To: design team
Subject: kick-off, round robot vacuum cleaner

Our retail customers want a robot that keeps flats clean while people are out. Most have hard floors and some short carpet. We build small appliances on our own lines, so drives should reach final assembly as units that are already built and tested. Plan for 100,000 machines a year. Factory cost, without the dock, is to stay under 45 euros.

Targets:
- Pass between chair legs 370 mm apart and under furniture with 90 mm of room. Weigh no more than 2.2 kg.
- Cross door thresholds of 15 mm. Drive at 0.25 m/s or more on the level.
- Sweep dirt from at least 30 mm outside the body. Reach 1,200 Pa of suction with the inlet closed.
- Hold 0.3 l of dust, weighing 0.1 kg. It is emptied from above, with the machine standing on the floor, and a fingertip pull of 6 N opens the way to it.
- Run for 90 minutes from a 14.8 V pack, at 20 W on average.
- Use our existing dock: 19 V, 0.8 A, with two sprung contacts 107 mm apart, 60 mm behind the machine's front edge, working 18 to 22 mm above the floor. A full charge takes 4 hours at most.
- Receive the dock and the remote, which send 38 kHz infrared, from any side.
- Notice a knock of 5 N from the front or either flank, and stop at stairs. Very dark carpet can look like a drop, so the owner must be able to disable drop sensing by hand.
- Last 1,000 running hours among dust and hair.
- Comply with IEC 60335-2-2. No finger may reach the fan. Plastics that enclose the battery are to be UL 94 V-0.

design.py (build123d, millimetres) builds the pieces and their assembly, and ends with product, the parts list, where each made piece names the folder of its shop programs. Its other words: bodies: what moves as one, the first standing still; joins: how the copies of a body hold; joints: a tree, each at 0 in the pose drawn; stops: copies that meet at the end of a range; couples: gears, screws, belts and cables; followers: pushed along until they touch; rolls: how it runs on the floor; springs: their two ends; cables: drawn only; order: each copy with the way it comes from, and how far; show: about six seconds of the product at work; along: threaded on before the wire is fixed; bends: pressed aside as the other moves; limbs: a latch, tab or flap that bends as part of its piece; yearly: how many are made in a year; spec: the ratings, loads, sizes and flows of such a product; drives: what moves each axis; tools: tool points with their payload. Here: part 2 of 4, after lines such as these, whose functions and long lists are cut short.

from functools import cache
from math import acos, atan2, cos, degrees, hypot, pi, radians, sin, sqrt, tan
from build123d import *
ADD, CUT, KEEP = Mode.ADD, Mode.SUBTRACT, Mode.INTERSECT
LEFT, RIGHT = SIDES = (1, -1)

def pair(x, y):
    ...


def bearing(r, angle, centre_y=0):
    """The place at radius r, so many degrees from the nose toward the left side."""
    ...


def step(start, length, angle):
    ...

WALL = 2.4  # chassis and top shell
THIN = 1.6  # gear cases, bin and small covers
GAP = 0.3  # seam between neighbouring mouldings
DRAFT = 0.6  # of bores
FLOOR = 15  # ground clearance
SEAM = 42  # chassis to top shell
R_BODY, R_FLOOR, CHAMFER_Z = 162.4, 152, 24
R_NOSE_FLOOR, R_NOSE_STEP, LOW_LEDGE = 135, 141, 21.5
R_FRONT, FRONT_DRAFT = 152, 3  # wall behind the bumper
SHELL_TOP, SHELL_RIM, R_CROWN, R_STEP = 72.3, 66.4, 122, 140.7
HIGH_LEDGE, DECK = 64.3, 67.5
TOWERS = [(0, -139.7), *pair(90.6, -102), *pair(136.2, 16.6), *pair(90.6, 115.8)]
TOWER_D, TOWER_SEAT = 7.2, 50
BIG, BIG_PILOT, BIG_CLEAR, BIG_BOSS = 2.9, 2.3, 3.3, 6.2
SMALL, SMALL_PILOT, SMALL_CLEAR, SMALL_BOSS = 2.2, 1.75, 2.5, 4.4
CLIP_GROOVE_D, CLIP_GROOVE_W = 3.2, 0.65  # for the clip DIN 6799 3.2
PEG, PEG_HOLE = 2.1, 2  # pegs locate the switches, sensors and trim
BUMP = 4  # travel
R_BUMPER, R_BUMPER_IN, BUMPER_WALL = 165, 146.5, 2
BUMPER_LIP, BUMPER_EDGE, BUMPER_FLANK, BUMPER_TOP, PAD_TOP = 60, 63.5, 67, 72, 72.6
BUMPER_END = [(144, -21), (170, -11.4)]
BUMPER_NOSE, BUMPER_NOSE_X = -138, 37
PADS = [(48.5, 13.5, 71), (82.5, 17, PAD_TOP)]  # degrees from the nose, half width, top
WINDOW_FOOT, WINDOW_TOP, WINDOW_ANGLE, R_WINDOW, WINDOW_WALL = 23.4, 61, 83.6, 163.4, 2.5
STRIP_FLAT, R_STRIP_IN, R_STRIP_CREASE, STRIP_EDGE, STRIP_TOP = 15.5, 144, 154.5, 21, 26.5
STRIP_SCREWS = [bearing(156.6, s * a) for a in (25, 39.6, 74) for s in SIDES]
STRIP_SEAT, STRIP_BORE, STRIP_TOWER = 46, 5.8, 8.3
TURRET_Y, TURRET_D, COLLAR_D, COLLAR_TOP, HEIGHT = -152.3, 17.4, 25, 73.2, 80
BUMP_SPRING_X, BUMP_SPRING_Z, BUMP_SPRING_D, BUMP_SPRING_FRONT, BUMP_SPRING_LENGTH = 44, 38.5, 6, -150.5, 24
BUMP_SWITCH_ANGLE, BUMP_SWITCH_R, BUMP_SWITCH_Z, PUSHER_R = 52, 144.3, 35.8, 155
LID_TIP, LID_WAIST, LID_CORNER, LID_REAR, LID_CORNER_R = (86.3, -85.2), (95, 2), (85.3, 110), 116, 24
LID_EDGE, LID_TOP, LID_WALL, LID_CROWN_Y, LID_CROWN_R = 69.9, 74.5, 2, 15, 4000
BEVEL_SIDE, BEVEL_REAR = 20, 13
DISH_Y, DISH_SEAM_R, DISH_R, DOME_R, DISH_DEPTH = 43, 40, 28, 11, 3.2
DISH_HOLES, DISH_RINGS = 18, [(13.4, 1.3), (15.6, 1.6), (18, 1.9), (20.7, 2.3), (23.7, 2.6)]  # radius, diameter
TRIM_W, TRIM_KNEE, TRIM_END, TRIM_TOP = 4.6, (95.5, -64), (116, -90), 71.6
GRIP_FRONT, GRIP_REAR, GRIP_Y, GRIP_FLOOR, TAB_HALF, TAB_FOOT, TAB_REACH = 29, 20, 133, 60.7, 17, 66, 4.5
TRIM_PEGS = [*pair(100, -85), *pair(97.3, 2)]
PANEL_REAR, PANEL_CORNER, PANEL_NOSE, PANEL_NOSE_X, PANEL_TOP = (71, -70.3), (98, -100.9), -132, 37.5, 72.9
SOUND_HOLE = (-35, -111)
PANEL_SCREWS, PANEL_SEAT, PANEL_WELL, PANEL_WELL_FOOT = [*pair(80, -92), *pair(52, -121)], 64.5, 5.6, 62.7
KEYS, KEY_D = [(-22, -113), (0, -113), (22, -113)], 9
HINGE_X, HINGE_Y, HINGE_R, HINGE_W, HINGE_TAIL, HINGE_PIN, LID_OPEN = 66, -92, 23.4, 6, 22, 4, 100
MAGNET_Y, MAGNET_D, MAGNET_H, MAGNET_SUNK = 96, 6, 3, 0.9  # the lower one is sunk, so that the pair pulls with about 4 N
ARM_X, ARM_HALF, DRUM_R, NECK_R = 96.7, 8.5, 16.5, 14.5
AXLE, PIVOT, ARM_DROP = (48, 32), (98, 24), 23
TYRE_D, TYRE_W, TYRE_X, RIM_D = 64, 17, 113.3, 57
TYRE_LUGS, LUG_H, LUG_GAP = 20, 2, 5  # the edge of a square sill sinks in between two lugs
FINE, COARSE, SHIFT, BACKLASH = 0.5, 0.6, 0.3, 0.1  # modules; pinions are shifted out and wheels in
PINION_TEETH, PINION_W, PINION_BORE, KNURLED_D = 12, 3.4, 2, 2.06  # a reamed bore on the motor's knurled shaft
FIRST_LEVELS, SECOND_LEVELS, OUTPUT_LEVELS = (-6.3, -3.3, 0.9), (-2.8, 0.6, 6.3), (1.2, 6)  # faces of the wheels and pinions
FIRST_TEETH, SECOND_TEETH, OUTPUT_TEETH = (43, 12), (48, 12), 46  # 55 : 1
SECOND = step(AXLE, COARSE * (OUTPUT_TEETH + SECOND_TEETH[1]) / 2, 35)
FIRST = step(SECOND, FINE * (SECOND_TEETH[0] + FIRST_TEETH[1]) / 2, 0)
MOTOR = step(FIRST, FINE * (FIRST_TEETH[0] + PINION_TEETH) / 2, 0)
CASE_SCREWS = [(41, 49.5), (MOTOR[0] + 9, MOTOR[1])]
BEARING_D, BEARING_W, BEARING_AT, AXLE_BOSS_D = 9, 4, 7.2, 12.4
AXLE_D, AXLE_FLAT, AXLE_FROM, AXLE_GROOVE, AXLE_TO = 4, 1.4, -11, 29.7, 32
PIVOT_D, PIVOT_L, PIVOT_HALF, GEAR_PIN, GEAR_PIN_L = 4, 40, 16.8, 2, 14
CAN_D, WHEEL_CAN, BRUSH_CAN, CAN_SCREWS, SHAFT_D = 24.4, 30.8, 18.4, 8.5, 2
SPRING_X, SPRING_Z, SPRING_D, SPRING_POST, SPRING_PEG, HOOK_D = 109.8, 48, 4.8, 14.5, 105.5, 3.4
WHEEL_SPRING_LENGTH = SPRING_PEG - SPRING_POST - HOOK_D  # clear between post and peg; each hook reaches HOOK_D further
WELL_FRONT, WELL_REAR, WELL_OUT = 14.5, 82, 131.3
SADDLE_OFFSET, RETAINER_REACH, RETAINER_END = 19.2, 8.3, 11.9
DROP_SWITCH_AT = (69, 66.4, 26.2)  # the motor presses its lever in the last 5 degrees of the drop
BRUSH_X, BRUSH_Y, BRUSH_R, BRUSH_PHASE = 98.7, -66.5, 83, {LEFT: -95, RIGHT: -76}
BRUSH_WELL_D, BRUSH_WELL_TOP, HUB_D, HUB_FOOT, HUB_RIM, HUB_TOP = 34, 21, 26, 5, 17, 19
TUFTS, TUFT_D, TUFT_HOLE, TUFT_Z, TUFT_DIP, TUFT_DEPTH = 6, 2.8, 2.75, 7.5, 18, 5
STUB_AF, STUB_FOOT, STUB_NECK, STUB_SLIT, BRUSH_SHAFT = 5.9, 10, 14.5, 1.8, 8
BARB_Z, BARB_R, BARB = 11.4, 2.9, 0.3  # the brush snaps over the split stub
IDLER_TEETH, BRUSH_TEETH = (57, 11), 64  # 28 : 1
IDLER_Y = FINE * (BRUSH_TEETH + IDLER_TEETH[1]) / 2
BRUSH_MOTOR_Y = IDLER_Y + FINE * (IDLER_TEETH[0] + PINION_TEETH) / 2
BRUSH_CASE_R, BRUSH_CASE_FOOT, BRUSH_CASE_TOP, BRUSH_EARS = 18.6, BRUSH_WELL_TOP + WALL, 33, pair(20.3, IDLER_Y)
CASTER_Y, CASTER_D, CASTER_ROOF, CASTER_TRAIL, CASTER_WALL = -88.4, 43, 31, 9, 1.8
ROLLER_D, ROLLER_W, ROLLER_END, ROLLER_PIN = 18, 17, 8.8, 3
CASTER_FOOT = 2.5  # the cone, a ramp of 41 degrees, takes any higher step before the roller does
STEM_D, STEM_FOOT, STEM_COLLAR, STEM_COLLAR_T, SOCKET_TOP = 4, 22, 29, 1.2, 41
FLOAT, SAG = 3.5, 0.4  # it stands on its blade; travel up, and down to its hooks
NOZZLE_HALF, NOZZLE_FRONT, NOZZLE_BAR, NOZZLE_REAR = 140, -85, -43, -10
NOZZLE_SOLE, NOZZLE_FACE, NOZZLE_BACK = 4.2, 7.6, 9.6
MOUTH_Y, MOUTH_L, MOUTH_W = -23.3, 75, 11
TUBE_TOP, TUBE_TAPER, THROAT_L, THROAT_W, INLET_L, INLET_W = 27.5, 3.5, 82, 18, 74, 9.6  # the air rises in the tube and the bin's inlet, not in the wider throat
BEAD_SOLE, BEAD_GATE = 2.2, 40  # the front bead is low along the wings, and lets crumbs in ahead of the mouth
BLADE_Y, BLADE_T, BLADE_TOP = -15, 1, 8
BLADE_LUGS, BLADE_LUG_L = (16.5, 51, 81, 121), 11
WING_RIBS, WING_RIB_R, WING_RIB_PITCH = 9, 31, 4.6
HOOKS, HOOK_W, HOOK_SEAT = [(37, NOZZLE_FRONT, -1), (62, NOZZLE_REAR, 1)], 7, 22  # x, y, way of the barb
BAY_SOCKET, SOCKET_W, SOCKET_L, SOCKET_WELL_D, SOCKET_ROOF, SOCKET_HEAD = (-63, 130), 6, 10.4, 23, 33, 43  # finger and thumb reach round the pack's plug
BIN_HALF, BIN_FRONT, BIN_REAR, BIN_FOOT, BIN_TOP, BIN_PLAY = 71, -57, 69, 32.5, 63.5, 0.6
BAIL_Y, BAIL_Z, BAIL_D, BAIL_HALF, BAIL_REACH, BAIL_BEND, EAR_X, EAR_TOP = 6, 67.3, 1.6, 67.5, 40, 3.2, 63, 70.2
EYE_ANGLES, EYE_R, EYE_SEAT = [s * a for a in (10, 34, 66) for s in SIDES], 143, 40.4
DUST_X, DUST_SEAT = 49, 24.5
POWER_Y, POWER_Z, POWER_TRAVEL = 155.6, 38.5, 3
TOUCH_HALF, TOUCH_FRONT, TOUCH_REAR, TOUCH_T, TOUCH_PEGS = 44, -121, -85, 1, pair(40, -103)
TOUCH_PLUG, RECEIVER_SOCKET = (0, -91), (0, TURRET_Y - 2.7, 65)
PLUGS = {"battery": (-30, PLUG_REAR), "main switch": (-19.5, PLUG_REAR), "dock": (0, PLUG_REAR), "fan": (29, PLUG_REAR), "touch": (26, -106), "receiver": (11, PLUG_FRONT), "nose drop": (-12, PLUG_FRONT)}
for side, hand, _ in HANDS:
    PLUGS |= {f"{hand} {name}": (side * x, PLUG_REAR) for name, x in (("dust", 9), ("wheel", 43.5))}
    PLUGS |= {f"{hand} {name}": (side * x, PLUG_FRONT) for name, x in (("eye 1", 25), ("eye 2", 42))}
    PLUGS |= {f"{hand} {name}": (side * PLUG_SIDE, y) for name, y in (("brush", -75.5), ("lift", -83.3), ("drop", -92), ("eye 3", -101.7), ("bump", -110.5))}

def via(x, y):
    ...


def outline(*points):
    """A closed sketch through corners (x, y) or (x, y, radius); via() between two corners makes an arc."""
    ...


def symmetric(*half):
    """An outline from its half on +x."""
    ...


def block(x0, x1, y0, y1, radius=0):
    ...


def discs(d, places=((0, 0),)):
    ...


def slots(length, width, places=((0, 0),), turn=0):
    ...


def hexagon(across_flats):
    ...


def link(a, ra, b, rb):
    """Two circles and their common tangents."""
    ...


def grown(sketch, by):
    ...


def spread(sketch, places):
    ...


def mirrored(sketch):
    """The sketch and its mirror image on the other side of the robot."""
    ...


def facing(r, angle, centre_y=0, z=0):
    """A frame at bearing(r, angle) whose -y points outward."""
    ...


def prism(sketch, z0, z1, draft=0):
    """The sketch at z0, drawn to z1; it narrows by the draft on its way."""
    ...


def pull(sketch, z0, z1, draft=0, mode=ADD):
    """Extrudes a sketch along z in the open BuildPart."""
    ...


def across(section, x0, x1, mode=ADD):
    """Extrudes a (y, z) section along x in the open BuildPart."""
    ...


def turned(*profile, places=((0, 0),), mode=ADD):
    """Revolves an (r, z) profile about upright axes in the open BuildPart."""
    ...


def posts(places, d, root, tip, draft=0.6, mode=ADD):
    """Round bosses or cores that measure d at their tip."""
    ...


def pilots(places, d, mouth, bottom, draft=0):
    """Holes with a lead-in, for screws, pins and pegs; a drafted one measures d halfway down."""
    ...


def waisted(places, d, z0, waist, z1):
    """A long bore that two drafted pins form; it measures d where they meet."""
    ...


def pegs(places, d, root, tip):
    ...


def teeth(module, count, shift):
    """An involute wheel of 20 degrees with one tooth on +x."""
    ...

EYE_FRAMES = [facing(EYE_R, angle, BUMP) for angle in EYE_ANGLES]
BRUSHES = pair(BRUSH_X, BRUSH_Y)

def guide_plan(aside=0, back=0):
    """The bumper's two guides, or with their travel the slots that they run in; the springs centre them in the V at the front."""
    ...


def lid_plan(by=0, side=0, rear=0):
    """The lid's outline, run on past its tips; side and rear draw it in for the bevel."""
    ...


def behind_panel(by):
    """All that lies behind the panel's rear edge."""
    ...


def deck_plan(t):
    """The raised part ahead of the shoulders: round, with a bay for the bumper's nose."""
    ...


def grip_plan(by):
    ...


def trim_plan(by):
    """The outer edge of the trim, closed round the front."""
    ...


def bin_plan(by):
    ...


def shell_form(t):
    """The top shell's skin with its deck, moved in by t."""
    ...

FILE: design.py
@cache
def shell_fittings():
    """Bosses and ribs that hang from the top shell."""
    with BuildPart() as inside:
        posts(TOWERS, BIG_BOSS, SHELL_TOP, TOWER_SEAT + WALL)
        pull(bin_plan(BIN_PLAY + 2.1), DECK, BIN_FOOT + 3, 1.5)
        pull(mirrored(block(ARM_X - 9, ARM_X + 9, SECOND[0] + 1, SECOND[0] + 3)), SHELL_TOP, SECOND[1] + NECK_R, 0.6)  # the arms' upper stops
        pull(mirrored(outline((TYRE_X, WELL_REAR), (WELL_OUT, WELL_REAR), (WELL_OUT, 24), (WELL_OUT + 1.8, 24), (WELL_OUT + 1.8, WELL_REAR + 1.8), (TYRE_X, WELL_REAR + 1.8))), SHELL_TOP, SEAM + GAP, 0.6)
        seat = BUMP_SPRING_FRONT + BUMP_SPRING_LENGTH
        pull(mirrored(block(BUMP_SPRING_X - 0.9, BUMP_SPRING_X + 0.9, -150, seat)), SHELL_TOP, SEAM, 0.6)
        pull(block(-0.9, 0.9, POWER_Y - 3, R_BODY), SHELL_TOP, SEAM, 0.6)
        pull(spread(block(-HINGE_W / 2 - 4.6, HINGE_W / 2 + 4.6, -3.4, 3.4), pair(HINGE_X, HINGE_Y)), DECK, DECK - 3.6, 1)
        posts(PANEL_SCREWS, PANEL_WELL + 3, DECK, PANEL_WELL_FOOT, 2)
        x, y, z = DROP_SWITCH_AT  # tongues under the bin's well keep the wheel switches on their pegs
        pull((bin_plan(BIN_PLAY + 1.2) - bin_plan(BIN_PLAY - 0.4)) & mirrored(block(x - 5, x + 0.5, y - 2, y + 8)), BIN_FOOT + 3, z + 6.1, 1)
        pull(spread(block(-5, 5, -0.9, 0.9), [BAY_SOCKET]), SHELL_TOP, SOCKET_HEAD + 0.2, 0.6)  # keeps the battery's socket down
        posts([(0, MAGNET_Y)], MAGNET_D + 3, DECK, DECK - MAGNET_SUNK - MAGNET_H - 1.5)
        add(shell_form(WALL / 2), mode=KEEP)
    return inside.part


def eye_notches():
    return prism(spread(block(-8.5, 8.5, -12, -3), EYE_FRAMES), SEAM, EYE_SEAT + 8, 3)


def lead_notch():
    """Open to the seam, so that the receiver's lead is laid in before the shell goes on."""
    return prism(spread(block(-2, 2, -6, 6), [(PLUGS["receiver"][0], BUMP - R_FRONT)]), SEAM, SEAM + 3, 3)


def make_top_shell():
    with BuildPart() as shell:
        add(shell_form(0))
        add(shell_form(WALL), mode=CUT)
        add(shell_fittings())
        pull(bin_plan(BIN_PLAY), DECK, BIN_FOOT, 1, CUT)
        pull(grip_plan(-1) & block(-40, 40, LID_REAR - 2, 170), DECK - WALL - 1, DECK, mode=CUT)
        pilots(TOWERS[:3], BIG_PILOT, TOWER_SEAT + WALL, HIGH_LEDGE - WALL, DRAFT)
        pilots(TOWERS[3:], BIG_PILOT, TOWER_SEAT + WALL, SHELL_RIM, DRAFT)
        # The obstacle sensors and the receiver's lead look out through notches
        add(Compound(eye_notches() + lead_notch()), mode=CUT)
        # Lid hinge, catch, touch board, the panel's screws and the trim's pegs
        pull(spread(block(-HINGE_W / 2 - 0.3, HINGE_W / 2 + 0.3, -8.7, HINGE_R + 5), pair(HINGE_X, HINGE_Y)), DECK, DECK - 4, 0.5, CUT)
        for x in (HINGE_X, -HINGE_X):
            across(discs(HINGE_PIN + 0.2, [(HINGE_Y, DECK)]), x - HINGE_W / 2 - 3.2, x + HINGE_W / 2 + 3.2, CUT)
        pilots([(0, MAGNET_Y)], MAGNET_D + 0.1, DECK, DECK - MAGNET_SUNK - MAGNET_H)
        pull(spread(block(-11, 11, -9, 6, 2), [TOUCH_PLUG]), DECK - WALL, DECK, mode=CUT)
        pull(discs(5, [SOUND_HOLE]), DECK - WALL, DECK, mode=CUT)
        for place, d in zip(TOUCH_PEGS, (PEG_HOLE - 0.1, PEG_HOLE - 0.5)):
            posts([place], d, DECK, DECK + 2.2, 0)
        posts(PANEL_SCREWS, PANEL_WELL, DECK, PANEL_SEAT, 2, CUT)
        pull(discs(SMALL + 0.7, PANEL_SCREWS), PANEL_WELL_FOOT, PANEL_SEAT, mode=CUT)
        # One peg locates the trim, one in a slot clocks it, and the others have room
        pilots(TRIM_PEGS[:1], PEG + 0.1, DECK, DECK - WALL)
        pull(slots(PEG + 1.6, PEG + 0.2, TRIM_PEGS[1:2]), DECK, DECK - WALL, 1, CUT)
        pilots(TRIM_PEGS[2:], PEG + 1, DECK, DECK - WALL)
    return shell.part


@cache
def grip_form(t):
    """The finger recess behind the lid, from its outside in by t."""
    with BuildPart() as form:
        pull(grip_plan(-1.3 - t) & block(-40, 40, LID_REAR - 1.7 + t, 170), HEIGHT if t else DECK, GRIP_FLOOR - THIN + t, 1)
    return form.part


def make_trim():
    with BuildPart() as trim:
        pull(trim_plan(0) & behind_panel(-GAP), HIGH_LEDGE, HEIGHT, 1)
        # The top follows the shell's crown; each end steps down on to the ledge, under the bumper
        r, foot = R_STEP, HIGH_LEDGE + 1.2
        turned((0, DECK), (r, DECK), (r + 0.06, HIGH_LEDGE), (r + 6.5, HIGH_LEDGE), (r + 6.4, foot), (r + 1.7, foot), (r + 1.4, TRIM_TOP - 1.5, 1.2), via((r + R_CROWN) / 2, TRIM_TOP - 0.35), (R_CROWN, TRIM_TOP), (0, TRIM_TOP), mode=KEEP)
        add(grip_form(0))
        pull(lid_plan(GAP + 0.1), HEIGHT, DECK, 0, CUT)
        loft([Pos(0, 0, LID_EDGE - 0.4) * lid_plan(0), Pos(0, 0, TRIM_TOP + 0.6) * lid_plan(TRIM_W)], ruled=True, mode=CUT)
        add(grip_form(THIN), mode=CUT)
        pull(grip_plan(-1.3 - THIN), HEIGHT, DECK, 1, CUT)
        pull(block(-TAB_HALF - 0.5, TAB_HALF + 0.5, LID_REAR - 3, LID_REAR + 1), DECK + 0.01, TAB_FOOT - 0.3, 3, CUT)
        pegs(TRIM_PEGS, PEG, DECK, DECK - 2.2)
    return trim.part


def panel_plan(t):
    return (deck_plan(t) - behind_panel(t)) & block(-110, 110, -170, -60)


@cache
def panel_form(t):
    with BuildPart() as form:
        pull(panel_plan(0.75 * t), DECK - (1 if t else 0), PANEL_TOP - t, 2)
        if not t:
            chamfer(form.faces().sort_by(Axis.Z)[-1].edges(), 0.6)
    return form.part


def make_panel():
    under = PANEL_TOP - LID_WALL
    with BuildPart() as panel:
        add(panel_form(0))
        add(panel_form(LID_WALL), mode=CUT)
        pull(discs(1.5, [SOUND_HOLE]), under, PANEL_TOP, mode=CUT)
        # Key pads, which keep the touch board on its pegs, hinge caps and screw bosses
        posts(KEYS, KEY_D, under, DECK + TOUCH_T + 0.1, 2)
        for x in (HINGE_X, -HINGE_X):
            pull(spread(block(-1.2, 1.2, -3.4, 3.4), [(x + way * (HINGE_W / 2 + 1.6), HINGE_Y) for way in SIDES]), under, DECK, 1)
            across(discs(HINGE_PIN + 0.2, [(HINGE_Y, DECK)]), x - HINGE_W / 2 - 3.2, x + HINGE_W / 2 + 3.2, CUT)
            pull(block(x - HINGE_W / 2 - 0.5, x + HINGE_W / 2 + 0.5, PANEL_REAR[1] - 3, PANEL_REAR[1] + 1), DECK, under, 3, CUT)
        posts(PANEL_SCREWS, SMALL_BOSS, under, PANEL_SEAT)
        pilots(PANEL_SCREWS, SMALL_PILOT, PANEL_SEAT, under, DRAFT)
    return panel.part


def lid_height(y):
    return LID_TOP - (y - LID_CROWN_Y) ** 2 / (2 * LID_CROWN_R)


@cache
def lid_form(t):
    """The crowned top, its bevel, skirt and dish, moved in by t."""
    with BuildPart() as form:
        inset = -0.8 * t
        loft([Pos(0, 0, LID_EDGE - 0.85 * t) * lid_plan(inset), Pos(0, 0, LID_TOP + 0.2 - t) * lid_plan(inset, BEVEL_SIDE, BEVEL_REAR)], ruled=True)
        pull(lid_plan(inset), DECK - (1 if t else 0), LID_EDGE - 0.85 * t)
        top, reach = LID_TOP - t, 160
        turned((0, SEAM), (reach, SEAM), (reach, top - reach**2 / (2 * LID_CROWN_R)), via(reach / 2, top - reach**2 / (8 * LID_CROWN_R)), (0, top), places=[(0, LID_CROWN_Y)], mode=KEEP)
        z, trough = lid_height(DISH_Y) - t, (DOME_R + 1.5, lid_height(DISH_Y) - DISH_DEPTH - t)
        turned((0, z - 0.7), via(DOME_R / 2, z - 1.2), (*trough, 6), via(DISH_R - 8, z - 1.3), (DISH_R + 4, z + 0.5), (0, z + 0.5), places=[(0, DISH_Y)], mode=CUT)
    return form.part


def make_lid():
    with BuildPart() as lid:
        add(lid_form(0))
        add(lid_form(LID_WALL), mode=CUT)
        pull(symmetric((PANEL_REAR[0] - 0.2, PANEL_REAR[1] + 0.8), LID_TIP, (110, LID_TIP[1]), (110, 130)), SEAM, HEIGHT, mode=KEEP)
        z = lid_height(DISH_Y)
        turned((DISH_SEAM_R - 0.5, HEIGHT), (DISH_SEAM_R - 0.5, z + 0.3), (DISH_SEAM_R, z - 0.75), (DISH_SEAM_R + 0.5, z + 0.3), (DISH_SEAM_R + 0.5, HEIGHT), places=[(0, DISH_Y)], mode=CUT)
        for ring, (r, d) in enumerate(DISH_RINGS):
            pull(discs(d, [step((0, DISH_Y), r, 360 * (k + ring / 2) / DISH_HOLES) for k in range(DISH_HOLES)]), DECK, HEIGHT, mode=CUT)
        # Ribs that hold the hinge arms, ribs that keep the bin down, and the catch's boss
        ribs = [(x + way * (HINGE_W / 2 + 0.65), HINGE_Y + HINGE_R) for x in (HINGE_X, -HINGE_X) for way in SIDES]
        pull(spread(block(-0.6, 0.6, 1.5, HINGE_TAIL), ribs), LID_TOP - 2.5, DECK + 1.2)
        pull(spread(block(-3, 3, -0.6, 0.6), pair(EAR_X, BAIL_Y)), LID_TOP - 2, EAR_TOP)
        posts([(0, MAGNET_Y)], MAGNET_D + 2.4, LID_TOP - 2, DECK + 0.1)
        pilots([(0, MAGNET_Y)], MAGNET_D + 0.1, DECK + 0.1, DECK + 0.1 + MAGNET_H)
        pull(block(-15, 15, LID_REAR - 6.5, LID_REAR - 5.3), LID_EDGE + 0.5, DECK)
        for x in (HINGE_X, -HINGE_X):
            pull(block(x - HINGE_W / 2 - 0.5, x + HINGE_W / 2 + 0.5, HINGE_Y + HINGE_R + 1.5, HINGE_Y + HINGE_R + HINGE_TAIL), LID_TOP - 2.5, DECK + 3.2)
    return lid.part


def make_lid_tab():
    """A finger lip along the lid's rear edge, high over the floor of the recess; its foot hooks under the lid's skirt."""
    with BuildPart() as tab:
        y, under = LID_REAR, LID_EDGE - THIN
        across(outline((y, DECK), (y - THIN, DECK), (y - THIN, TAB_FOOT), (y + THIN - 0.1, TAB_FOOT, 0.8), (y + THIN, under, 0.5), (y + TAB_REACH, under, 0.6), (y + TAB_REACH, LID_EDGE, 0.6), (y, LID_EDGE)), -TAB_HALF, TAB_HALF)
    return tab.part


def make_hinge_arm():
    """A gooseneck about the hinge's axis, which is z here; its leg meets the panel when the lid leans past upright."""
    r0, r1, leg = HINGE_R, HINGE_R + 4, PANEL_TOP - LID_WALL - DECK
    with BuildPart() as arm:
        lean = [Rot(0, 0, 90 - LID_OPEN)]
        neck = (discs(2 * r1) - discs(2 * r0)) & (block(0, 40, -40, 3.2) + spread(block(-leg, 20, -40, 0), lean))
        pull(neck + spread(block(-leg, leg, -r0 - 1, 0), lean) + discs(2 * leg - 0.4) + block(r0 + 1, r0 + HINGE_TAIL, 0.3, 3.2), -HINGE_W / 2, HINGE_W / 2)
        for way in SIDES:
            pegs([(0, 0)], HINGE_PIN, 0, way * (HINGE_W / 2 + 2.9))
            pull(spread(slots(r0 - 3, 3.2, [(0, -r0 / 2 - 2.5)], 90), lean), way * HINGE_W / 2, way, 2, CUT)
            pull(discs(1.4), way * (HINGE_W / 2 + 2.9), 0, 1, CUT)
    return arm.part


# ---------------------------------------------------------------- bumper


def bumper_ends(t=0):
    return symmetric((100, BUMPER_END[0][1] - 16.3 - t), (BUMPER_END[1][0], BUMPER_END[1][1] - t), (170, -170))


@cache
def bumper_form(t):
    """The sloping top with its four pads and the turret's collar, moved in by t."""
    foot, edge = WINDOW_FOOT - (3 if t else 0), R_BUMPER - 0.75 * t
    with BuildPart() as form:
        turned((0, foot), (170, foot), (170, BUMPER_EDGE - 2.6 - 1.1 * t), (R_BUMPER_IN, BUMPER_TOP - 1.1 * t), (0, BUMPER_TOP - 1.1 * t))
        flank = Plane.XZ * outline((R_BUMPER_IN + 1, 50), (168, 50), (168, BUMPER_FLANK - 0.8 - 1.1 * t), (R_BUMPER_IN + 1, BUMPER_TOP - 0.6 - 1.1 * t))
        for side in SIDES:
            revolve(Rot(0, 0, (PADS[0][0] if side > 0 else -93) - 90) * flank, Axis.Z, 93 - PADS[0][0])
            for angle, half, top in PADS:
                pad = symmetric((half + 10.5 - 0.5 * t, BUMPER_EDGE - 6 - t), (half - 0.5 * t, top - t, 3 - t))
                extrude(Rot(0, 0, side * angle) * (Plane.XZ.offset(135) * pad), 32, dir=(*bearing(1, side * angle), 0))
        pull(discs(2 * (edge + (BUMPER_LIP - foot) * tan(radians(0.5)))), foot, HEIGHT, 0.5, KEEP)
        pull(discs(COLLAR_D - 1.5 * t, [(0, TURRET_Y)]), BUMPER_LIP + 1 - t, COLLAR_TOP - t, 2)
        pull(bumper_ends(t - (3 if t else 0) * tan(radians(1))), foot, HEIGHT, 0.6, KEEP)
    return form.part


def bumper_openings():
    """The window's opening between the two end posts, and the room for the body."""
    return prism(symmetric((0, 0), bearing(250, WINDOW_ANGLE - 0.5), (250, -200)), WINDOW_FOOT - 1, BUMPER_LIP, 1) + prism(discs(2 * (R_FRONT + 2.8)), FLOOR, HIGH_LEDGE + 1.5, 0.6)


def make_bumper():
    with BuildPart() as inside:
        posts(STRIP_SCREWS, SMALL_BOSS, PAD_TOP, STRIP_SEAT + 2, 0.5)
        r, y = BUMP_SPRING_D / 2 + 0.3, BUMP_SPRING_FRONT
        channel = symmetric((r + 1.6, y - 1.8), (r + 1.6, y + 3), (r, y + 3), (r, y))
        pull(spread(channel, pair(BUMP_SPRING_X, 0)), PAD_TOP, BUMP_SPRING_Z - 4, 0.5)
        pusher = symmetric((5, 0.3), (5, -1.6), (1, -1.6), (1, -4.8))
        pull(spread(pusher, [facing(PUSHER_R, side * BUMP_SWITCH_ANGLE) * Pos(6.7, 0) for side in SIDES]), PAD_TOP, BUMP_SWITCH_Z, 0.5)
        pull(spread(block(-3, 3, -0.8, 0.8), pair(22, -144)) + spread(block(-3, 3, -0.8, 0.8), [facing(148.5, side * 79) for side in SIDES]), PAD_TOP, HIGH_LEDGE + 0.1, 1)
        add(bumper_form(BUMPER_WALL / 2), mode=KEEP)
    with BuildPart() as bumper:
        add(bumper_form(0))
        add(bumper_form(BUMPER_WALL), mode=CUT)
        nose = (BUMPER_NOSE_X, -sqrt(R_BUMPER_IN**2 - BUMPER_NOSE_X**2) - 1)
        pull(symmetric(via(0, BUMPER_NOSE), nose, via(*bearing(R_BUMPER_IN, 55)), bearing(R_BUMPER_IN - 1, 95)), HEIGHT, HIGH_LEDGE + 1, 1, CUT)
        angle, half, _ = PADS[0]  # the inner edge gives way to the trim's ends
        pull(spread(symmetric((half + 4, 2), (half, -2.4)), [facing(R_BUMPER_IN, side * angle) for side in SIDES]), HEIGHT, HIGH_LEDGE + 1, 1, CUT)
        for opening in bumper_openings():
            add(opening, mode=CUT)
        pull(block(-200, 200, -200, 0), FLOOR, STRIP_TOP, mode=CUT)
        add(inside.part)
        pull(discs(TURRET_D + 0.2, [(0, TURRET_Y)]), COLLAR_TOP - BUMPER_WALL, COLLAR_TOP, mode=CUT)
        pilots(STRIP_SCREWS, SMALL_PILOT, STRIP_SEAT + 2, STRIP_SEAT + 14, DRAFT)
    return bumper.part


@cache
def strip_form(t):
    """The strip's sloping sole and its lip, moved in by t."""
    with BuildPart() as form:
        top, edge = STRIP_TOP + (30 if t else 0), R_BUMPER + 0.25 - 0.8 * t
        turned((0, STRIP_FLAT + t), (R_STRIP_CREASE - 0.25 * t, STRIP_FLAT + t), (edge - 0.15, STRIP_EDGE + 0.65 * t), (edge + (top - STRIP_TOP) * 0.027, top), (0, top))
    return form.part


def make_bumper_strip():
    with BuildPart() as strip:
        add(strip_form(0))
        add(strip_form(BUMPER_WALL), mode=CUT)
        pull(discs(STRIP_TOWER, STRIP_SCREWS), STRIP_FLAT + 1.5, STRIP_SEAT + 2, 1)
        turned((R_STRIP_CREASE, STRIP_FLAT), (R_BUMPER + 0.1, STRIP_FLAT), (R_BUMPER + 0.1, STRIP_EDGE), mode=CUT)
        # The window stands on a shelf, between the lip and a rib
        shelf, back = R_WINDOW - WINDOW_WALL - 0.1, STRIP_EDGE - 1
        turned((shelf - 1.2, back), (R_WINDOW + 0.5, back + 2.2), (R_WINDOW + 0.5, WINDOW_FOOT), (shelf, WINDOW_FOOT), (shelf - 0.05, STRIP_TOP - 0.5), (shelf - 1.1, STRIP_TOP - 0.5))
        pull(bumper_ends(), FLOOR, HEIGHT, mode=KEEP)
        pull(discs(2 * R_STRIP_IN), FLOOR, HEIGHT, mode=CUT)
        pull(discs(STRIP_BORE, STRIP_SCREWS), FLOOR, STRIP_SEAT, 1, CUT)
        pull(discs(SMALL_CLEAR, STRIP_SCREWS), STRIP_SEAT, STRIP_SEAT + 2, mode=CUT)
        # Guides that run in the chassis' slots, and ribs that keep the bumper down
        pull(guide_plan(), STRIP_FLAT + 1, LOW_LEDGE + WALL - 0.2)
        pull(spread(block(-4, 4, -0.7, 0.7), [facing(146.5, side * angle) for side in SIDES for angle in (15, 60)]), STRIP_FLAT + 1, LOW_LEDGE - 0.2, 1)
    return strip.part


def make_window():
    lean = (WINDOW_TOP - WINDOW_FOOT) * tan(radians(0.52))
    with BuildPart() as window:
        section = outline((R_WINDOW - WINDOW_WALL, WINDOW_FOOT), (R_WINDOW, WINDOW_FOOT), (R_WINDOW - lean, WINDOW_TOP), (R_WINDOW - WINDOW_WALL + lean, WINDOW_TOP))
        revolve(Plane.XZ * section, Axis.Z)
        pull(symmetric((0, 0), bearing(250, WINDOW_ANGLE), (250, -200)), WINDOW_FOOT, WINDOW_TOP, 0.6, KEEP)
    return window.part


def make_turret_cap():
    r, seat = TURRET_D / 2, COLLAR_TOP - BUMPER_WALL
    with BuildPart() as cap:
        turned((0, HEIGHT), via(r / 2, HEIGHT - 0.15), (r - 0.8, HEIGHT - 0.7, 0.6), (r, COLLAR_TOP), (r, seat), (r + 1.3, seat), (r + 1.3, seat - 1.2), (r - 1.4, seat - 1.2), (r - 1.4, COLLAR_TOP - 0.5), (r - 2.1, HEIGHT - 2, 0.6), (0, HEIGHT - 1.6))
    return cap.part


# ---------------------------------------------------------------- wheel arms (z runs outward along the axle); gears and pins run in grease

CASE_IN, END_PLAY, PIVOT_WAIST = ARM_HALF - THIN, 0.2, 12
FIRST_PIN, SECOND_PIN = -7.4, -5.4  # the gear pins are shut in between case and cover
OUTPUT_END = BEARING_AT - 0.15  # the output gear's hub runs against the bearings' inner rings


@cache
def arm_plan(t):
    """The gear case seen from the side: the drum, the arched neck and the lobe round the pivot."""
    plan = link(AXLE, DRUM_R - t, SECOND, NECK_R - t) + link(SECOND, NECK_R - t, MOTOR, NECK_R - t)
    return plan if t else plan + link(MOTOR, 9, PIVOT, 5.5) + link(AXLE, 5, CASE_SCREWS[0], 2.6)


def bearing_boss(way, through):
    """A boss with the seat of one axle bearing, on the side `way` of the case."""
    seat, tip = way * (BEARING_AT + BEARING_W), way * (BEARING_AT + BEARING_W + 1.2)
    posts([AXLE], AXLE_BOSS_D - 0.1, way * CASE_IN, tip)
    r = BEARING_D / 2 + 0.01  # the outer ring slips into a straight land, so that no force passes the balls
    turned((0, way * CASE_IN), (r + 0.3, way * CASE_IN), (r, seat - way * 2.7), (r, seat), (0, seat), places=[AXLE], mode=CUT)
    pull(discs(6.8, [AXLE]), seat, tip if through else seat + way * 0.25, 2, CUT)
    pull(discs(3, [AXLE]), seat, tip, mode=CUT)  # an anvil backs the axle's end while the wheel is pressed on
    posts([PIVOT], 7.4, way * CASE_IN, way * PIVOT_HALF)


@cache
def make_left_gear_case():
    with BuildPart() as case:
        pull(arm_plan(0), CASE_IN, -ARM_HALF, 0.6)
        lobe = link(MOTOR, 9 - THIN, (PIVOT[0] - 1.1, PIVOT[1] + 2.8), 4.2) - discs(8.4, [PIVOT]) & discs(2 * NECK_R + 3.4, [MOTOR])
        pull(arm_plan(THIN) + lobe, CASE_IN, -CASE_IN, 0.6, CUT)
        bearing_boss(-1, False)
        # Seats of the gear pins and the motor, and the cover's screws
        posts([FIRST], 5, -CASE_IN, FIRST_LEVELS[0] - END_PLAY)
        posts([SECOND], 5.4, -CASE_IN, SECOND_LEVELS[0] - END_PLAY)
        posts(CASE_SCREWS[1:], SMALL_BOSS, -CASE_IN, CASE_IN)
        pilots([FIRST], GEAR_PIN + 0.03, FIRST_LEVELS[0] - END_PLAY, FIRST_PIN - 0.05)
        pilots([SECOND], GEAR_PIN + 0.06, SECOND_LEVELS[0] - END_PLAY, SECOND_PIN - 0.05, DRAFT)
        waisted([PIVOT], PIVOT_D + 0.1, -PIVOT_HALF, -CASE_IN - THIN / 2, CASE_IN)
        pilots(CASE_SCREWS, SMALL_PILOT, CASE_IN, -5, DRAFT)
        pull(discs(6.5, [MOTOR]) + discs(2.3, [step(MOTOR, CAN_SCREWS, 90 * way) for way in SIDES]), -ARM_HALF, -CASE_IN, mode=CUT)
    return case.part


@cache
def make_left_gear_cover():
    with BuildPart() as cover:
        pull(arm_plan(0) + link(MOTOR, 4, (SPRING_PEG, SPRING_Z), HOOK_D / 2 + 0.1), CASE_IN, ARM_HALF)
        # The lip centres the cover in the case and keeps hair out
        pull(arm_plan(THIN + 0.08) - arm_plan(THIN + 1.1) - discs(2 * DRUM_R - 2, [AXLE]) - discs(7, CASE_SCREWS[1:]), CASE_IN, CASE_IN - 1.2)
        pull(discs(2 * (DRUM_R - THIN - 0.08), [AXLE]) - discs(2 * (DRUM_R - THIN - 1.1), [AXLE]) & block(0, AXLE[0] + 4, 0, 60), CASE_IN, CASE_IN - 0.5)
        bearing_boss(1, True)
        posts([FIRST], 4.8, CASE_IN, FIRST_LEVELS[2] + END_PLAY)
        posts([SECOND], 5, CASE_IN, SECOND_LEVELS[2] + END_PLAY)
        pilots([FIRST], GEAR_PIN + 0.08, FIRST_LEVELS[2] + END_PLAY, FIRST_PIN + GEAR_PIN_L + 0.1, DRAFT)
        posts([SECOND], 4.6, ARM_HALF, ARM_HALF + 1.6)
        pilots([SECOND], GEAR_PIN + 0.03, SECOND_LEVELS[2] + END_PLAY, SECOND_PIN + GEAR_PIN_L + 0.1)
        waisted([PIVOT], PIVOT_D + 0.1, CASE_IN, PIVOT_WAIST, PIVOT_HALF)
        pull(discs(SMALL_CLEAR, CASE_SCREWS), CASE_IN, ARM_HALF, mode=CUT)
        # The spring's hook lies round this peg, behind a flag
        tip = SPRING_X - ARM_X + 2.6
        posts([(SPRING_PEG, SPRING_Z)], HOOK_D, ARM_HALF, tip, 0.5)
        pull(block(SPRING_PEG + HOOK_D / 2 - 0.4, SPRING_PEG + 4, SPRING_Z - 0.9, SPRING_Z + 0.9), tip - 1.2, tip)
    return cover.part


def make_right_gear_case():
    with BuildPart() as case:
        add(make_left_gear_case())
        mirror(about=Plane.YZ, mode=Mode.REPLACE)
    return case.part


def make_right_gear_cover():
    with BuildPart() as cover:
        add(make_left_gear_cover())
        mirror(about=Plane.YZ, mode=Mode.REPLACE)
    return cover.part

def cluster(counts, modules, levels):
    """A wheel and its pinion in one, running on a pin; levels: the wheel's free face, the step, the pinion's free face."""
    with BuildPart() as gear:
        way = 1 if levels[2] > levels[0] else -1
        pull(teeth(modules[0], counts[0], -SHIFT), levels[0], levels[1])
        pull(teeth(modules[1], counts[1], SHIFT), levels[1], levels[2])
        rim = modules[0] * counts[0] / 2 - 2.6
        turned((3.4, levels[0]), (rim, levels[0]), (rim - 0.2, levels[0] + way * 1.2), (3.6, levels[0] + way * 1.2), mode=CUT)
        pilots([(0, 0)], GEAR_PIN + 0.1, levels[0], levels[2])
    return gear.part


def make_first_gear():
    return cluster(FIRST_TEETH, (FINE, FINE), FIRST_LEVELS)


def make_second_gear():
    return cluster(SECOND_TEETH, (FINE, COARSE), SECOND_LEVELS)


def make_output_gear():
    with BuildPart() as gear:
        (z0, z1), end = OUTPUT_LEVELS, OUTPUT_END
        pull(teeth(COARSE, OUTPUT_TEETH, -SHIFT), z0, z1)
        for face, floor in ((z0, z0 + 1.4), (z1, z1 - 1.4)):
            turned((3.9, face), (10.8, face), (10.6, floor), (4, floor), mode=CUT)
        turned((0, -end), (2.8, -end), (2.85, 0.4 - end), (3.8, 0.6 - end), (3.9, z0), (3.9, z1), (2.9, z1 + 0.4), (2.8, end), (0, end))
        # Only the thick hub grips the axle, on its knurl and with 0.6 % of strain; both ends of the bore are relieved
        r = AXLE_D / 2 - 0.01
        turned((0, -end), (r + 0.12, -end), (r + 0.05, KNURL[0] - 0.5), (r, KNURL[0]), (r, z1 - 0.4), (r + 0.15, z1), (r + 0.2, end), (0, end), mode=CUT)
    return gear.part


def make_pinion():
    with BuildPart() as pinion:
        pull(teeth(FINE, PINION_TEETH, SHIFT), 0, PINION_W)
        pull(discs(PINION_BORE), 0, PINION_W, mode=CUT)
    return pinion.part


HUB_FROM = TYRE_X - ARM_X  # the wheel's inner face, along the axle
FLAT_FROM, KNURL = HUB_FROM - 0.6, (-2, 6)
HUB_WAIST, HUB_PRESS = (FLAT_FROM + AXLE_GROOVE) / 2, 0.03  # the bore's interference, across its flats and at its waist
JOURNAL_D, JOURNAL_TO, WHEEL_END_D = AXLE_D + 0.005, 12, AXLE_D - 0.04  # k5 in the bearings, which slip over the wheel's end


def make_axle():
    """Knurled under the output gear; two flats drive the wheel, which is pressed on as far as their shoulder and kept by a clip."""
    seat, r, groove = JOURNAL_D / 2, WHEEL_END_D / 2, CLIP_GROOVE_D / 2
    with BuildPart() as axle:
        turned((0, AXLE_FROM), (seat, AXLE_FROM), (seat, JOURNAL_TO), (r, JOURNAL_TO + 0.5), (r, AXLE_GROOVE), (groove, AXLE_GROOVE), (groove, AXLE_GROOVE + CLIP_GROOVE_W), (r, AXLE_GROOVE + CLIP_GROOVE_W), (r, AXLE_TO - 0.4), (r - 0.4, AXLE_TO), (0, AXLE_TO))
        chamfer(axle.faces().sort_by(Axis.Z)[0].edges(), 0.3)
        pull(block(-3, 3, AXLE_FLAT, 3) + block(-3, 3, -3, -AXLE_FLAT), FLAT_FROM, AXLE_TO, mode=CUT)
    return axle.part


def make_wheel_hub():
    z0, z1, r = HUB_FROM, HUB_FROM + TYRE_W, RIM_D / 2
    with BuildPart() as hub:
        turned((0, FLAT_FROM), (4.4, FLAT_FROM), (4.5, z0 + 1), (r - 3, z0 + 1), (r - 2, z0), (r - 0.2, z0), (r, z1), (r - 1.8, z1), (r - 2.1, z0 + 3), (4.5, z0 + 3), (4.3, AXLE_GROOVE), (0, AXLE_GROOVE))
        spokes = [Location((0, 0, 0), (0, 0, 60 * k)) for k in range(6)]
        pull(spread(block(3.8, r - 1.2, -0.7, 0.7), spokes), z0 + 2.5, z1 - 6, 0.6)
        # The bore's two flats are straight and tight along their whole length; only its round sides have draft
        flat, mouth = AXLE_FLAT - HUB_PRESS / 2, WHEEL_END_D - HUB_PRESS + 2 * (HUB_WAIST - FLAT_FROM) * tan(radians(DRAFT))
        with BuildPart(mode=CUT):
            for end in (FLAT_FROM, AXLE_GROOVE):
                pull(discs(mouth), end, HUB_WAIST, DRAFT)
            pull(block(-3, 3, -flat, flat), FLAT_FROM, AXLE_GROOVE, mode=KEEP)
        pull(discs(mouth + 0.5) & block(-3, 3, -flat - 0.3, flat + 0.3), FLAT_FROM, FLAT_FROM + 0.6, 31, CUT)
    return hub.part


def make_tyre():
    z0, z1, r, rim = HUB_FROM, HUB_FROM + TYRE_W, TYRE_D / 2, RIM_D / 2
    with BuildPart() as tyre:
        turned((rim - 0.2, z0), (r - 1.5, z0), (r - 0.25, z0 + 1.5), via(r, (z0 + z1) / 2), (r - 0.25, z1 - 1.5), (r - 1.5, z1), (rim, z1))
        # The gaps between the cross lugs run right across, and have draft toward both sides of the mould
        gaps = spread(block(r - LUG_H, r + 1, -LUG_GAP / 2, LUG_GAP / 2), [Rot(0, 0, 360 * (k + 0.5) / TYRE_LUGS) for k in range(TYRE_LUGS)])
        for end in (z0, z1):
            pull(gaps, end, (z0 + z1) / 2, 1, CUT)
    return tyre.part


def make_retainer():
    """Lies across the pivot pin in its saddle; two cheeks keep it from turning."""
    with BuildPart() as retainer:
        pull(symmetric((2.2, -3.5, 1), (2.2, 4.1), (3.8, 4.1), (3.8, RETAINER_END, 3)), 0, 2)
        pull(mirrored(block(2.4, 3.8, 4.1, 6)), 0, -2)
        pull(discs(BIG_CLEAR, [(0, RETAINER_REACH)]), 0, 2, mode=CUT)
    return retainer.part


def coil(outer, wire, length):
    with BuildPart() as spring:
        pull(discs(outer) - discs(outer - 2 * wire), 0, length)
    return spring.part


WHEEL_WIRE, BUMP_WIRE = 0.6, 0.45


def make_wheel_spring():
    return coil(SPRING_D, WHEEL_WIRE, WHEEL_SPRING_LENGTH)


def make_bumper_spring():
    return coil(BUMP_SPRING_D, BUMP_WIRE, BUMP_SPRING_LENGTH)


# ---------------------------------------------------------------- side brushes (the origin lies under the brush's axis)

BRUSH_FLOOR = BRUSH_CASE_FOOT + THIN
BRUSH_LID = BRUSH_CASE_TOP + THIN
IDLER_LEVELS, IDLER_PIN, IDLER_PIN_L = (32.4, 29.4, 25.4), BRUSH_CASE_FOOT + 1, 10
BRUSH_BUSH, BRUSH_GEAR_FOOT = HUB_TOP + 1, BRUSH_FLOOR + 0.5


@cache
def brush_case_plan(t):
    return link((0, 0), BRUSH_CASE_R - t, (0, IDLER_Y), 17.2 - t) + link((0, IDLER_Y), 17.2 - t, (0, BRUSH_MOTOR_Y), 13 - t)


def brush_ears():
    return link(BRUSH_EARS[0], 3.4, BRUSH_EARS[1], 3.4)


def make_brush_case():
    with BuildPart() as case:
        pull(brush_case_plan(0), BRUSH_CASE_TOP, BRUSH_CASE_FOOT, 1)
        pull(brush_ears(), BRUSH_CASE_TOP - THIN, BRUSH_CASE_TOP)
        pull(brush_case_plan(THIN), BRUSH_CASE_TOP, BRUSH_FLOOR, 1, CUT)
        posts([(0, 0)], 11.9, BRUSH_CASE_FOOT, BRUSH_BUSH)
        posts([(0, 0)], 11, BRUSH_FLOOR, BRUSH_FLOOR + 0.4)
        posts([(0, IDLER_Y)], 4.4, BRUSH_FLOOR, IDLER_LEVELS[2] - 0.1)
        pilots([(0, 0)], BRUSH_SHAFT + 0.2, BRUSH_FLOOR + 0.4, BRUSH_BUSH)
        pilots([(0, IDLER_Y)], GEAR_PIN + 0.03, IDLER_LEVELS[2] - 0.1, IDLER_PIN - 0.05)
        pull(discs(BIG_CLEAR, BRUSH_EARS), BRUSH_CASE_TOP - THIN, BRUSH_CASE_TOP, mode=CUT)
    return case.part


def make_brush_cover():
    with BuildPart() as cover:
        pull(brush_case_plan(0) + brush_ears(), BRUSH_CASE_TOP, BRUSH_LID)
        lip = brush_case_plan(THIN + 0.08) - brush_case_plan(THIN + 1.1)
        pull(lip - block(-20, 20, IDLER_Y - 9, IDLER_Y + 9), BRUSH_CASE_TOP, BRUSH_CASE_TOP - 1.2)
        posts([(0, 0)], 9, BRUSH_LID, BRUSH_LID + 1.2)
        posts([(0, IDLER_Y)], 4.4, BRUSH_CASE_TOP, IDLER_LEVELS[0] + 0.2)
        pilots([(0, 0)], 5.8, BRUSH_CASE_TOP, BRUSH_LID + 1.2)
        posts([(0, IDLER_Y)], 4.4, BRUSH_LID, BRUSH_LID + 1.2)
        pilots([(0, IDLER_Y)], GEAR_PIN + 0.03, IDLER_LEVELS[0] + 0.2, IDLER_PIN + IDLER_PIN_L + 0.1)
        pull(discs(6.5, [(0, BRUSH_MOTOR_Y)]) + discs(2.3, pair(CAN_SCREWS, BRUSH_MOTOR_Y)) + discs(BIG_CLEAR, BRUSH_EARS), BRUSH_CASE_TOP, BRUSH_LID, mode=CUT)
    return cover.part


def make_idler_gear():
    return cluster(IDLER_TEETH, (FINE, FINE), IDLER_LEVELS)


def make_brush_gear():
    """The last wheel with its shaft, whose hexagon drives the brush and whose two barbed prongs hold it."""
    foot = BRUSH_GEAR_FOOT
    with BuildPart() as gear:
        pull(teeth(FINE, BRUSH_TEETH, -SHIFT), foot, foot + 3.4)
        turned((4.4, foot + 3.4), (13.2, foot + 3.4), (13, foot + 1.8), (4.6, foot + 1.8), mode=CUT)
        turned((0, HUB_TOP), (BRUSH_SHAFT / 2 - 0.06, HUB_TOP), (BRUSH_SHAFT / 2, foot), (3.5, foot + 3.4), (3.45, BRUSH_CASE_TOP - 0.2), (2.8, BRUSH_CASE_TOP - 0.2), (2.8, BRUSH_LID + 0.7), (2.5, BRUSH_LID + 1), (0, BRUSH_LID + 1))
        pull(hexagon(STUB_AF), HUB_TOP, STUB_NECK, 0.5)
        neck = BARB_R - BARB
        turned((0, STUB_NECK), (neck, STUB_NECK), (neck, BARB_Z + BARB), (BARB_R, BARB_Z), (BARB_R, BARB_Z - BARB), (neck - BARB, STUB_FOOT), (0, STUB_FOOT))
        pull(block(-STUB_SLIT / 2, STUB_SLIT / 2, -4, 4), STUB_FOOT, HUB_TOP - 1, 0.6, CUT)
        posts([(0, 0)], 3, BRUSH_LID + 1, HUB_TOP + 0.5, 0.6, CUT)
    return gear.part


def tuft_plane(k=0):
    """At the hub's rim, looking out along tuft k."""
    way = Vector(cos(radians(TUFT_DIP)), 0, -sin(radians(TUFT_DIP)))
    return Rot(0, 0, 360 * k / TUFTS) * Plane((HUB_D / 2, 0, TUFT_Z), (0, 1, 0), way).location


def brush_hub_blank():
    r = HUB_D / 2
    with BuildPart() as hub:
        turned((0, HUB_FOOT - 1.6), via(3.4, HUB_FOOT - 1.2), (6, HUB_FOOT), (6.9, HUB_FOOT), (7.2, HUB_FOOT - 0.8), (8.3, HUB_FOOT - 0.8), (8.7, HUB_FOOT), (r - 0.2, HUB_FOOT, 1), (r, HUB_RIM),
               (r - 1.6, HUB_RIM), (r - 1.8, HUB_FOOT + 1.8), (5.3, HUB_FOOT + 1.8), (5.1, HUB_TOP), (0, HUB_TOP))
        pull(spread(block(6.6, r - 1, -2.15, 2.15), [Location((0, 0, 0), (0, 0, 360 * k / TUFTS)) for k in range(TUFTS)]), HUB_FOOT + 1, TUFT_Z + 3.4, 0.6)
        thirds = spread(symmetric((0, 0), bearing(20, 22)), [Rot(0, 0, 120 * k) for k in range(3)])
        pull(thirds & (discs(HUB_D + 4.6) - discs(HUB_D - 1)), HUB_RIM, HUB_RIM - 1.5, 1)  # lugs on the rim
        pull(hexagon(STUB_AF + 0.15), HUB_TOP, STUB_NECK - 0.2, 0.5, CUT)
        ring = BARB_R - BARB + 0.05
        turned((0, STUB_NECK), (BARB_R, STUB_NECK), (BARB_R, STUB_NECK - 0.2), (ring, BARB_Z + 1.6), (ring, BARB_Z + BARB), (BARB_R, BARB_Z + 0.05), (BARB_R, STUB_FOOT), (BARB_R - 0.1, HUB_FOOT + 1.5), (0, HUB_FOOT + 1.5), mode=CUT)
        pull(thirds & discs(2 * BARB_R), STUB_NECK, STUB_FOOT, mode=CUT)  # parts the socket's ring into three beads
    return hub.part


def make_brush_hub():
    with BuildPart() as hub:
        add(brush_hub_blank())
        with Locations(*(tuft_plane(k) for k in range(TUFTS))):
            Cylinder(TUFT_HOLE / 2, 2 * TUFT_DEPTH, mode=CUT)
    return hub.part


def make_felt_washer():
    with BuildPart() as washer:
        pull(discs(15) - discs(BRUSH_SHAFT), HUB_TOP, BRUSH_BUSH)
    return washer.part


def make_tuft():
    knee, strands, thick = 35, 5, 1.2
    with BuildPart() as tuft:
        extrude(tuft_plane() * discs(TUFT_D), TUFT_DEPTH, both=True)
        with BuildPart() as fan:
            side = outline((HUB_D / 2 + 3, TUFT_Z), (HUB_D / 2 + 3, TUFT_Z - 2), (knee - 1, 0.1), (BRUSH_R, 0.1), (BRUSH_R, 0.1 + thick), (knee - 1, 0.1 + thick))
            extrude(Plane.XZ * side, 6, both=True)
            tips = []
            for k in range(strands):
                y = 2 * (k - (strands - 1) / 2)
                tips += [(BRUSH_R - k % 2, y - 0.7), (BRUSH_R - k % 2, y + 0.7)] + [(BRUSH_R - 7, (y + 1) * 0.86)] * (k < strands - 1)
            pull(outline((HUB_D / 2 + 3, -1.25), *tips, (HUB_D / 2 + 3, 1.25)), 0, HUB_TOP, mode=KEEP)
    return tuft.part


# ---------------------------------------------------------------- caster (the origin lies under the swivel's axis); the stem runs in grease

CASTER_TOP = STEM_COLLAR - 1


@cache
def caster_form(t):
    """The swivel's skin with the roller's pocket, moved in by t."""
    r, top = CASTER_D / 2 - t, CASTER_TOP + (2 if t else 0)
    with BuildPart() as form:
        loft([Pos(0, 7, CASTER_FOOT + t) * discs(27.6 - 1.2 * t), Pos(0, 0, FLOOR + 0.3 * t) * discs(2 * r - 0.4)], ruled=True)
        turned((0, FLOOR + 0.3 * t), (r - 0.2, FLOOR + 0.3 * t), (r, top), (0, top))
        half, reach = ROLLER_W / 2 + 0.7 + t, ROLLER_D / 2 + 0.8 + t
        pull(block(-half, half, CASTER_TRAIL - reach, CASTER_TRAIL + reach + (10 if t else 0), 2.5 + t), 0, ROLLER_D + 1.5 + t, 0.6, CUT)
        pull(block(-half, half, CASTER_TRAIL, CASTER_D), 0, FLOOR + 1, 0.6, CUT)
        if t:
            pull(block(-12.3 - t, 12.3 + t, CASTER_TRAIL - 1.5 - t, CASTER_TRAIL + 1.5 + t), 0, ROLLER_D / 2 + 1.5 + t, 0.6, CUT)
    return form.part


def make_caster_body():
    with BuildPart() as body:
        add(caster_form(0))
        add(caster_form(CASTER_WALL), mode=CUT)
        posts([(0, 0)], 7.4, 0, CASTER_TOP)
        add(caster_form(0), mode=KEEP)
        posts([(0, 0)], 7, CASTER_TOP, STEM_COLLAR)
        pilots([(0, 0)], STEM_D + 0.02, STEM_COLLAR, STEM_FOOT - 0.5, DRAFT)
        # The axle snaps into two slots
        slot = symmetric((1.9, 0), (1.3, ROLLER_D / 2 - 1.2), (1.3, ROLLER_D / 2)) + discs(ROLLER_PIN, [(0, ROLLER_D / 2)])
        across(spread(slot, [(CASTER_TRAIL, 0)]), -12.2, 12.2, CUT)
        pull(block(-12.3, 12.3, CASTER_TRAIL - 1.3, CASTER_TRAIL + 1.3), 0, ROLLER_D / 2, 0.6, CUT)
    return body.part


def make_caster_roller():
    r, half = ROLLER_D / 2, ROLLER_W / 2
    with BuildPart() as roller:
        turned((0, -ROLLER_END), (3, -ROLLER_END), (3.2, -1), (r - 2.2, -1), (r - 2, -half), (r - 0.9, -half), via(r, 0), (r - 0.9, half), (r - 2, half), (r - 2.2, 1), (3.2, 1), (3, ROLLER_END), (0, ROLLER_END))
        waisted([(0, 0)], ROLLER_PIN + 0.15, -ROLLER_END, 0, ROLLER_END)
    return roller.part


STEM_TOP, STEM_COLLAR_D, STEM_GROOVE = SOCKET_TOP + 2.6, 7, SOCKET_TOP + 0.15


def make_caster_stem():
    r, collar, groove = STEM_D / 2, STEM_COLLAR_D / 2, CLIP_GROOVE_D / 2
    with BuildPart() as stem:
        turned((0, STEM_FOOT), (r - 0.3, STEM_FOOT), (r, STEM_FOOT + 0.3), (r, STEM_COLLAR), (collar, STEM_COLLAR), (collar, STEM_COLLAR + STEM_COLLAR_T), (r, STEM_COLLAR + STEM_COLLAR_T),
               (r, STEM_GROOVE), (groove, STEM_GROOVE), (groove, STEM_GROOVE + CLIP_GROOVE_W), (r, STEM_GROOVE + CLIP_GROOVE_W), (r, STEM_TOP - 0.3), (r - 0.3, STEM_TOP), (0, STEM_TOP))
    return stem.part


# ---------------------------------------------------------------- nozzle

NOZZLE_RIM, SEAL_TOP, SEAL_REACH = FLOOR - FLOAT, FLOOR + SAG + 0.1, 7.2
BLADE_HALF, BARB_FOOT = NOZZLE_HALF - 2, HOOK_SEAT + SAG


@cache
def nozzle_plan():
    ring = 27.8  # round the caster
    return symmetric(via(0, CASTER_Y + ring), (sqrt(ring**2 - (NOZZLE_FRONT - CASTER_Y) ** 2), NOZZLE_FRONT), (73, NOZZLE_FRONT, 1), (74, -62), via(78.2, -51.5), (86, NOZZLE_BAR),
                     (134, NOZZLE_BAR, 4), (NOZZLE_HALF - 1.5, -32), (NOZZLE_HALF, NOZZLE_REAR, 1))


def rim_notch():
    """Room for the throat seal's skirt when it lies flat."""
    return block(-MOUTH_L / 2 - 11, MOUTH_L / 2 + 11, NOZZLE_REAR - 3, NOZZLE_REAR + 3)


def beam_notch():
    return prism(block(-MOUTH_L / 2 - 4, MOUTH_L / 2 + 4, MOUTH_Y - 2, MOUTH_Y + 2), TUBE_TOP, DUST_SEAT - 2, 3)


def bead_section(x, front, sole, t=0):
    """The front bead and the ramp ahead of it, at x; t gives the hollow that is cored from above."""
    root = NOZZLE_BACK if t else NOZZLE_FACE + 0.5
    return Plane.YZ.offset(x) * outline((front + 0.6 * t, root), (-31.4 + 0.3 * t, sole + 1.2 * t), (-28.8 - 0.8 * t, sole + 1.2 * t), (-28 - t, root))


def make_nozzle():
    with BuildPart() as nozzle:
        pull(nozzle_plan(), NOZZLE_BACK - 0.8, NOZZLE_FACE, 35)
        pull(nozzle_plan(), NOZZLE_BACK - 0.8, NOZZLE_RIM)
        pull(grown(nozzle_plan(), -1.5), NOZZLE_BACK, NOZZLE_RIM, mode=CUT)
        pull(rim_notch(), NOZZLE_RIM, NOZZLE_BACK, 3, CUT)
        # The channel lies between the front bead, whose ramp widens along the wings, and the bar that holds the blade
        root, end = NOZZLE_FACE + 0.5, NOZZLE_HALF - 3
        stations = [(BEAD_GATE, -35, NOZZLE_SOLE), (BEAD_GATE + 14, -37, BEAD_SOLE), (86, -41.5, BEAD_SOLE), (end - 4, -41.5, BEAD_SOLE), (end, -35, BEAD_SOLE)]
        loft([bead_section(-x, *rest) for x, *rest in reversed(stations)] + [bead_section(*station) for station in stations], ruled=True)
        for side in SIDES:
            hollow = [(BEAD_GATE + 12, -36, NOZZLE_SOLE), (BEAD_GATE + 16, -37, BEAD_SOLE), stations[2], (end - 5, -41.5, BEAD_SOLE), (end - 3, -36, NOZZLE_SOLE)]
            loft([bead_section(side * x, *rest, THIN) for x, *rest in hollow], ruled=True, mode=CUT)
        pull(block(-BLADE_HALF - 1, BLADE_HALF + 1, BLADE_Y - 2.2, BLADE_Y + 2.2), root, NOZZLE_SOLE, 1)
        pull(mirrored(block(NOZZLE_HALF - 4.6, end, -29.5, BLADE_Y)), root, NOZZLE_SOLE + 1.5, 1)
        # The blade's slot opens to the front between eight lugs
        pull(block(-BLADE_HALF - 0.1, BLADE_HALF + 0.1, BLADE_Y - BLADE_T / 2 - 0.05, BLADE_Y + BLADE_T / 2 + 0.05), NOZZLE_SOLE, BLADE_TOP, 0.7, CUT)
        lugs = spread(block(-BLADE_LUG_L / 2, BLADE_LUG_L / 2, -3, 3), [place for x in BLADE_LUGS for place in pair(x, BLADE_Y)])
        pull(block(-BLADE_HALF, BLADE_HALF, BLADE_Y - 1.3, BLADE_Y) - lugs, NOZZLE_SOLE, NOZZLE_SOLE + 1.6, 1, CUT)
        pull(symmetric((24, -59), (33, -50), (43, -33)), NOZZLE_FACE + 0.1, NOZZLE_FACE - 0.7, 70)
        pull(slots(MOUTH_L + 2.4, MOUTH_W + 2.4, [(0, MOUTH_Y)]), root, NOZZLE_FACE - 0.8, 10)  # rim of the mouth
        # Ribs on the wings follow the brushes
        wing = grown(nozzle_plan(), -1.6) & block(0, 100, NOZZLE_FRONT, NOZZLE_BAR - 0.5)
        for k in range(WING_RIBS):
            r = WING_RIB_R + k * WING_RIB_PITCH
            pull(mirrored((discs(2 * r + 1, BRUSHES[:1]) - discs(2 * r - 1, BRUSHES[:1])) & wing), NOZZLE_FACE, NOZZLE_FACE - 0.4)
        # The tube narrows up to the bin, and is notched for the dust sensor's beam
        pull(slots(MOUTH_L + 3.2, MOUTH_W + 3.2, [(0, MOUTH_Y)]), NOZZLE_BACK, TUBE_TOP, TUBE_TAPER)
        pull(slots(MOUTH_L + 0.12, MOUTH_W + 0.12, [(0, MOUTH_Y)]), NOZZLE_SOLE, NOZZLE_BACK + 0.5, 0.6, CUT)
        pull(slots(MOUTH_L + 0.06, MOUTH_W + 0.06, [(0, MOUTH_Y)]), NOZZLE_BACK, TUBE_TOP, TUBE_TAPER, CUT)
        add(Compound(beam_notch()), mode=CUT)
        # Hooks let the nozzle float; their ramps let go at a firm pull
        for x, y, way in HOOKS:
            hook = outline(*((y + way * u, z) for u, z in ((-1.5, NOZZLE_RIM), (0, NOZZLE_RIM), (0.1, BARB_FOOT - 0.1), (0.8, BARB_FOOT + 0.6), (0.8, BARB_FOOT + 1), (-0.3, BARB_FOOT + 3), (-1.35, BARB_FOOT + 3))))
            with BuildPart():
                across(hook, -NOZZLE_HALF, NOZZLE_HALF)
                pull(mirrored(block(x - HOOK_W / 2, x + HOOK_W / 2, y - 3, y + 3)), NOZZLE_RIM, BARB_FOOT + 3, 3, KEEP)
    return nozzle.part


def make_nozzle_blade():
    """A rubber squeegee that touches the floor along its whole length, and rides over the tufts; it is cut flat."""
    with BuildPart() as blade:
        pull(block(-BLADE_HALF, BLADE_HALF, 0, BLADE_TOP), 0, BLADE_T)
    return blade.part
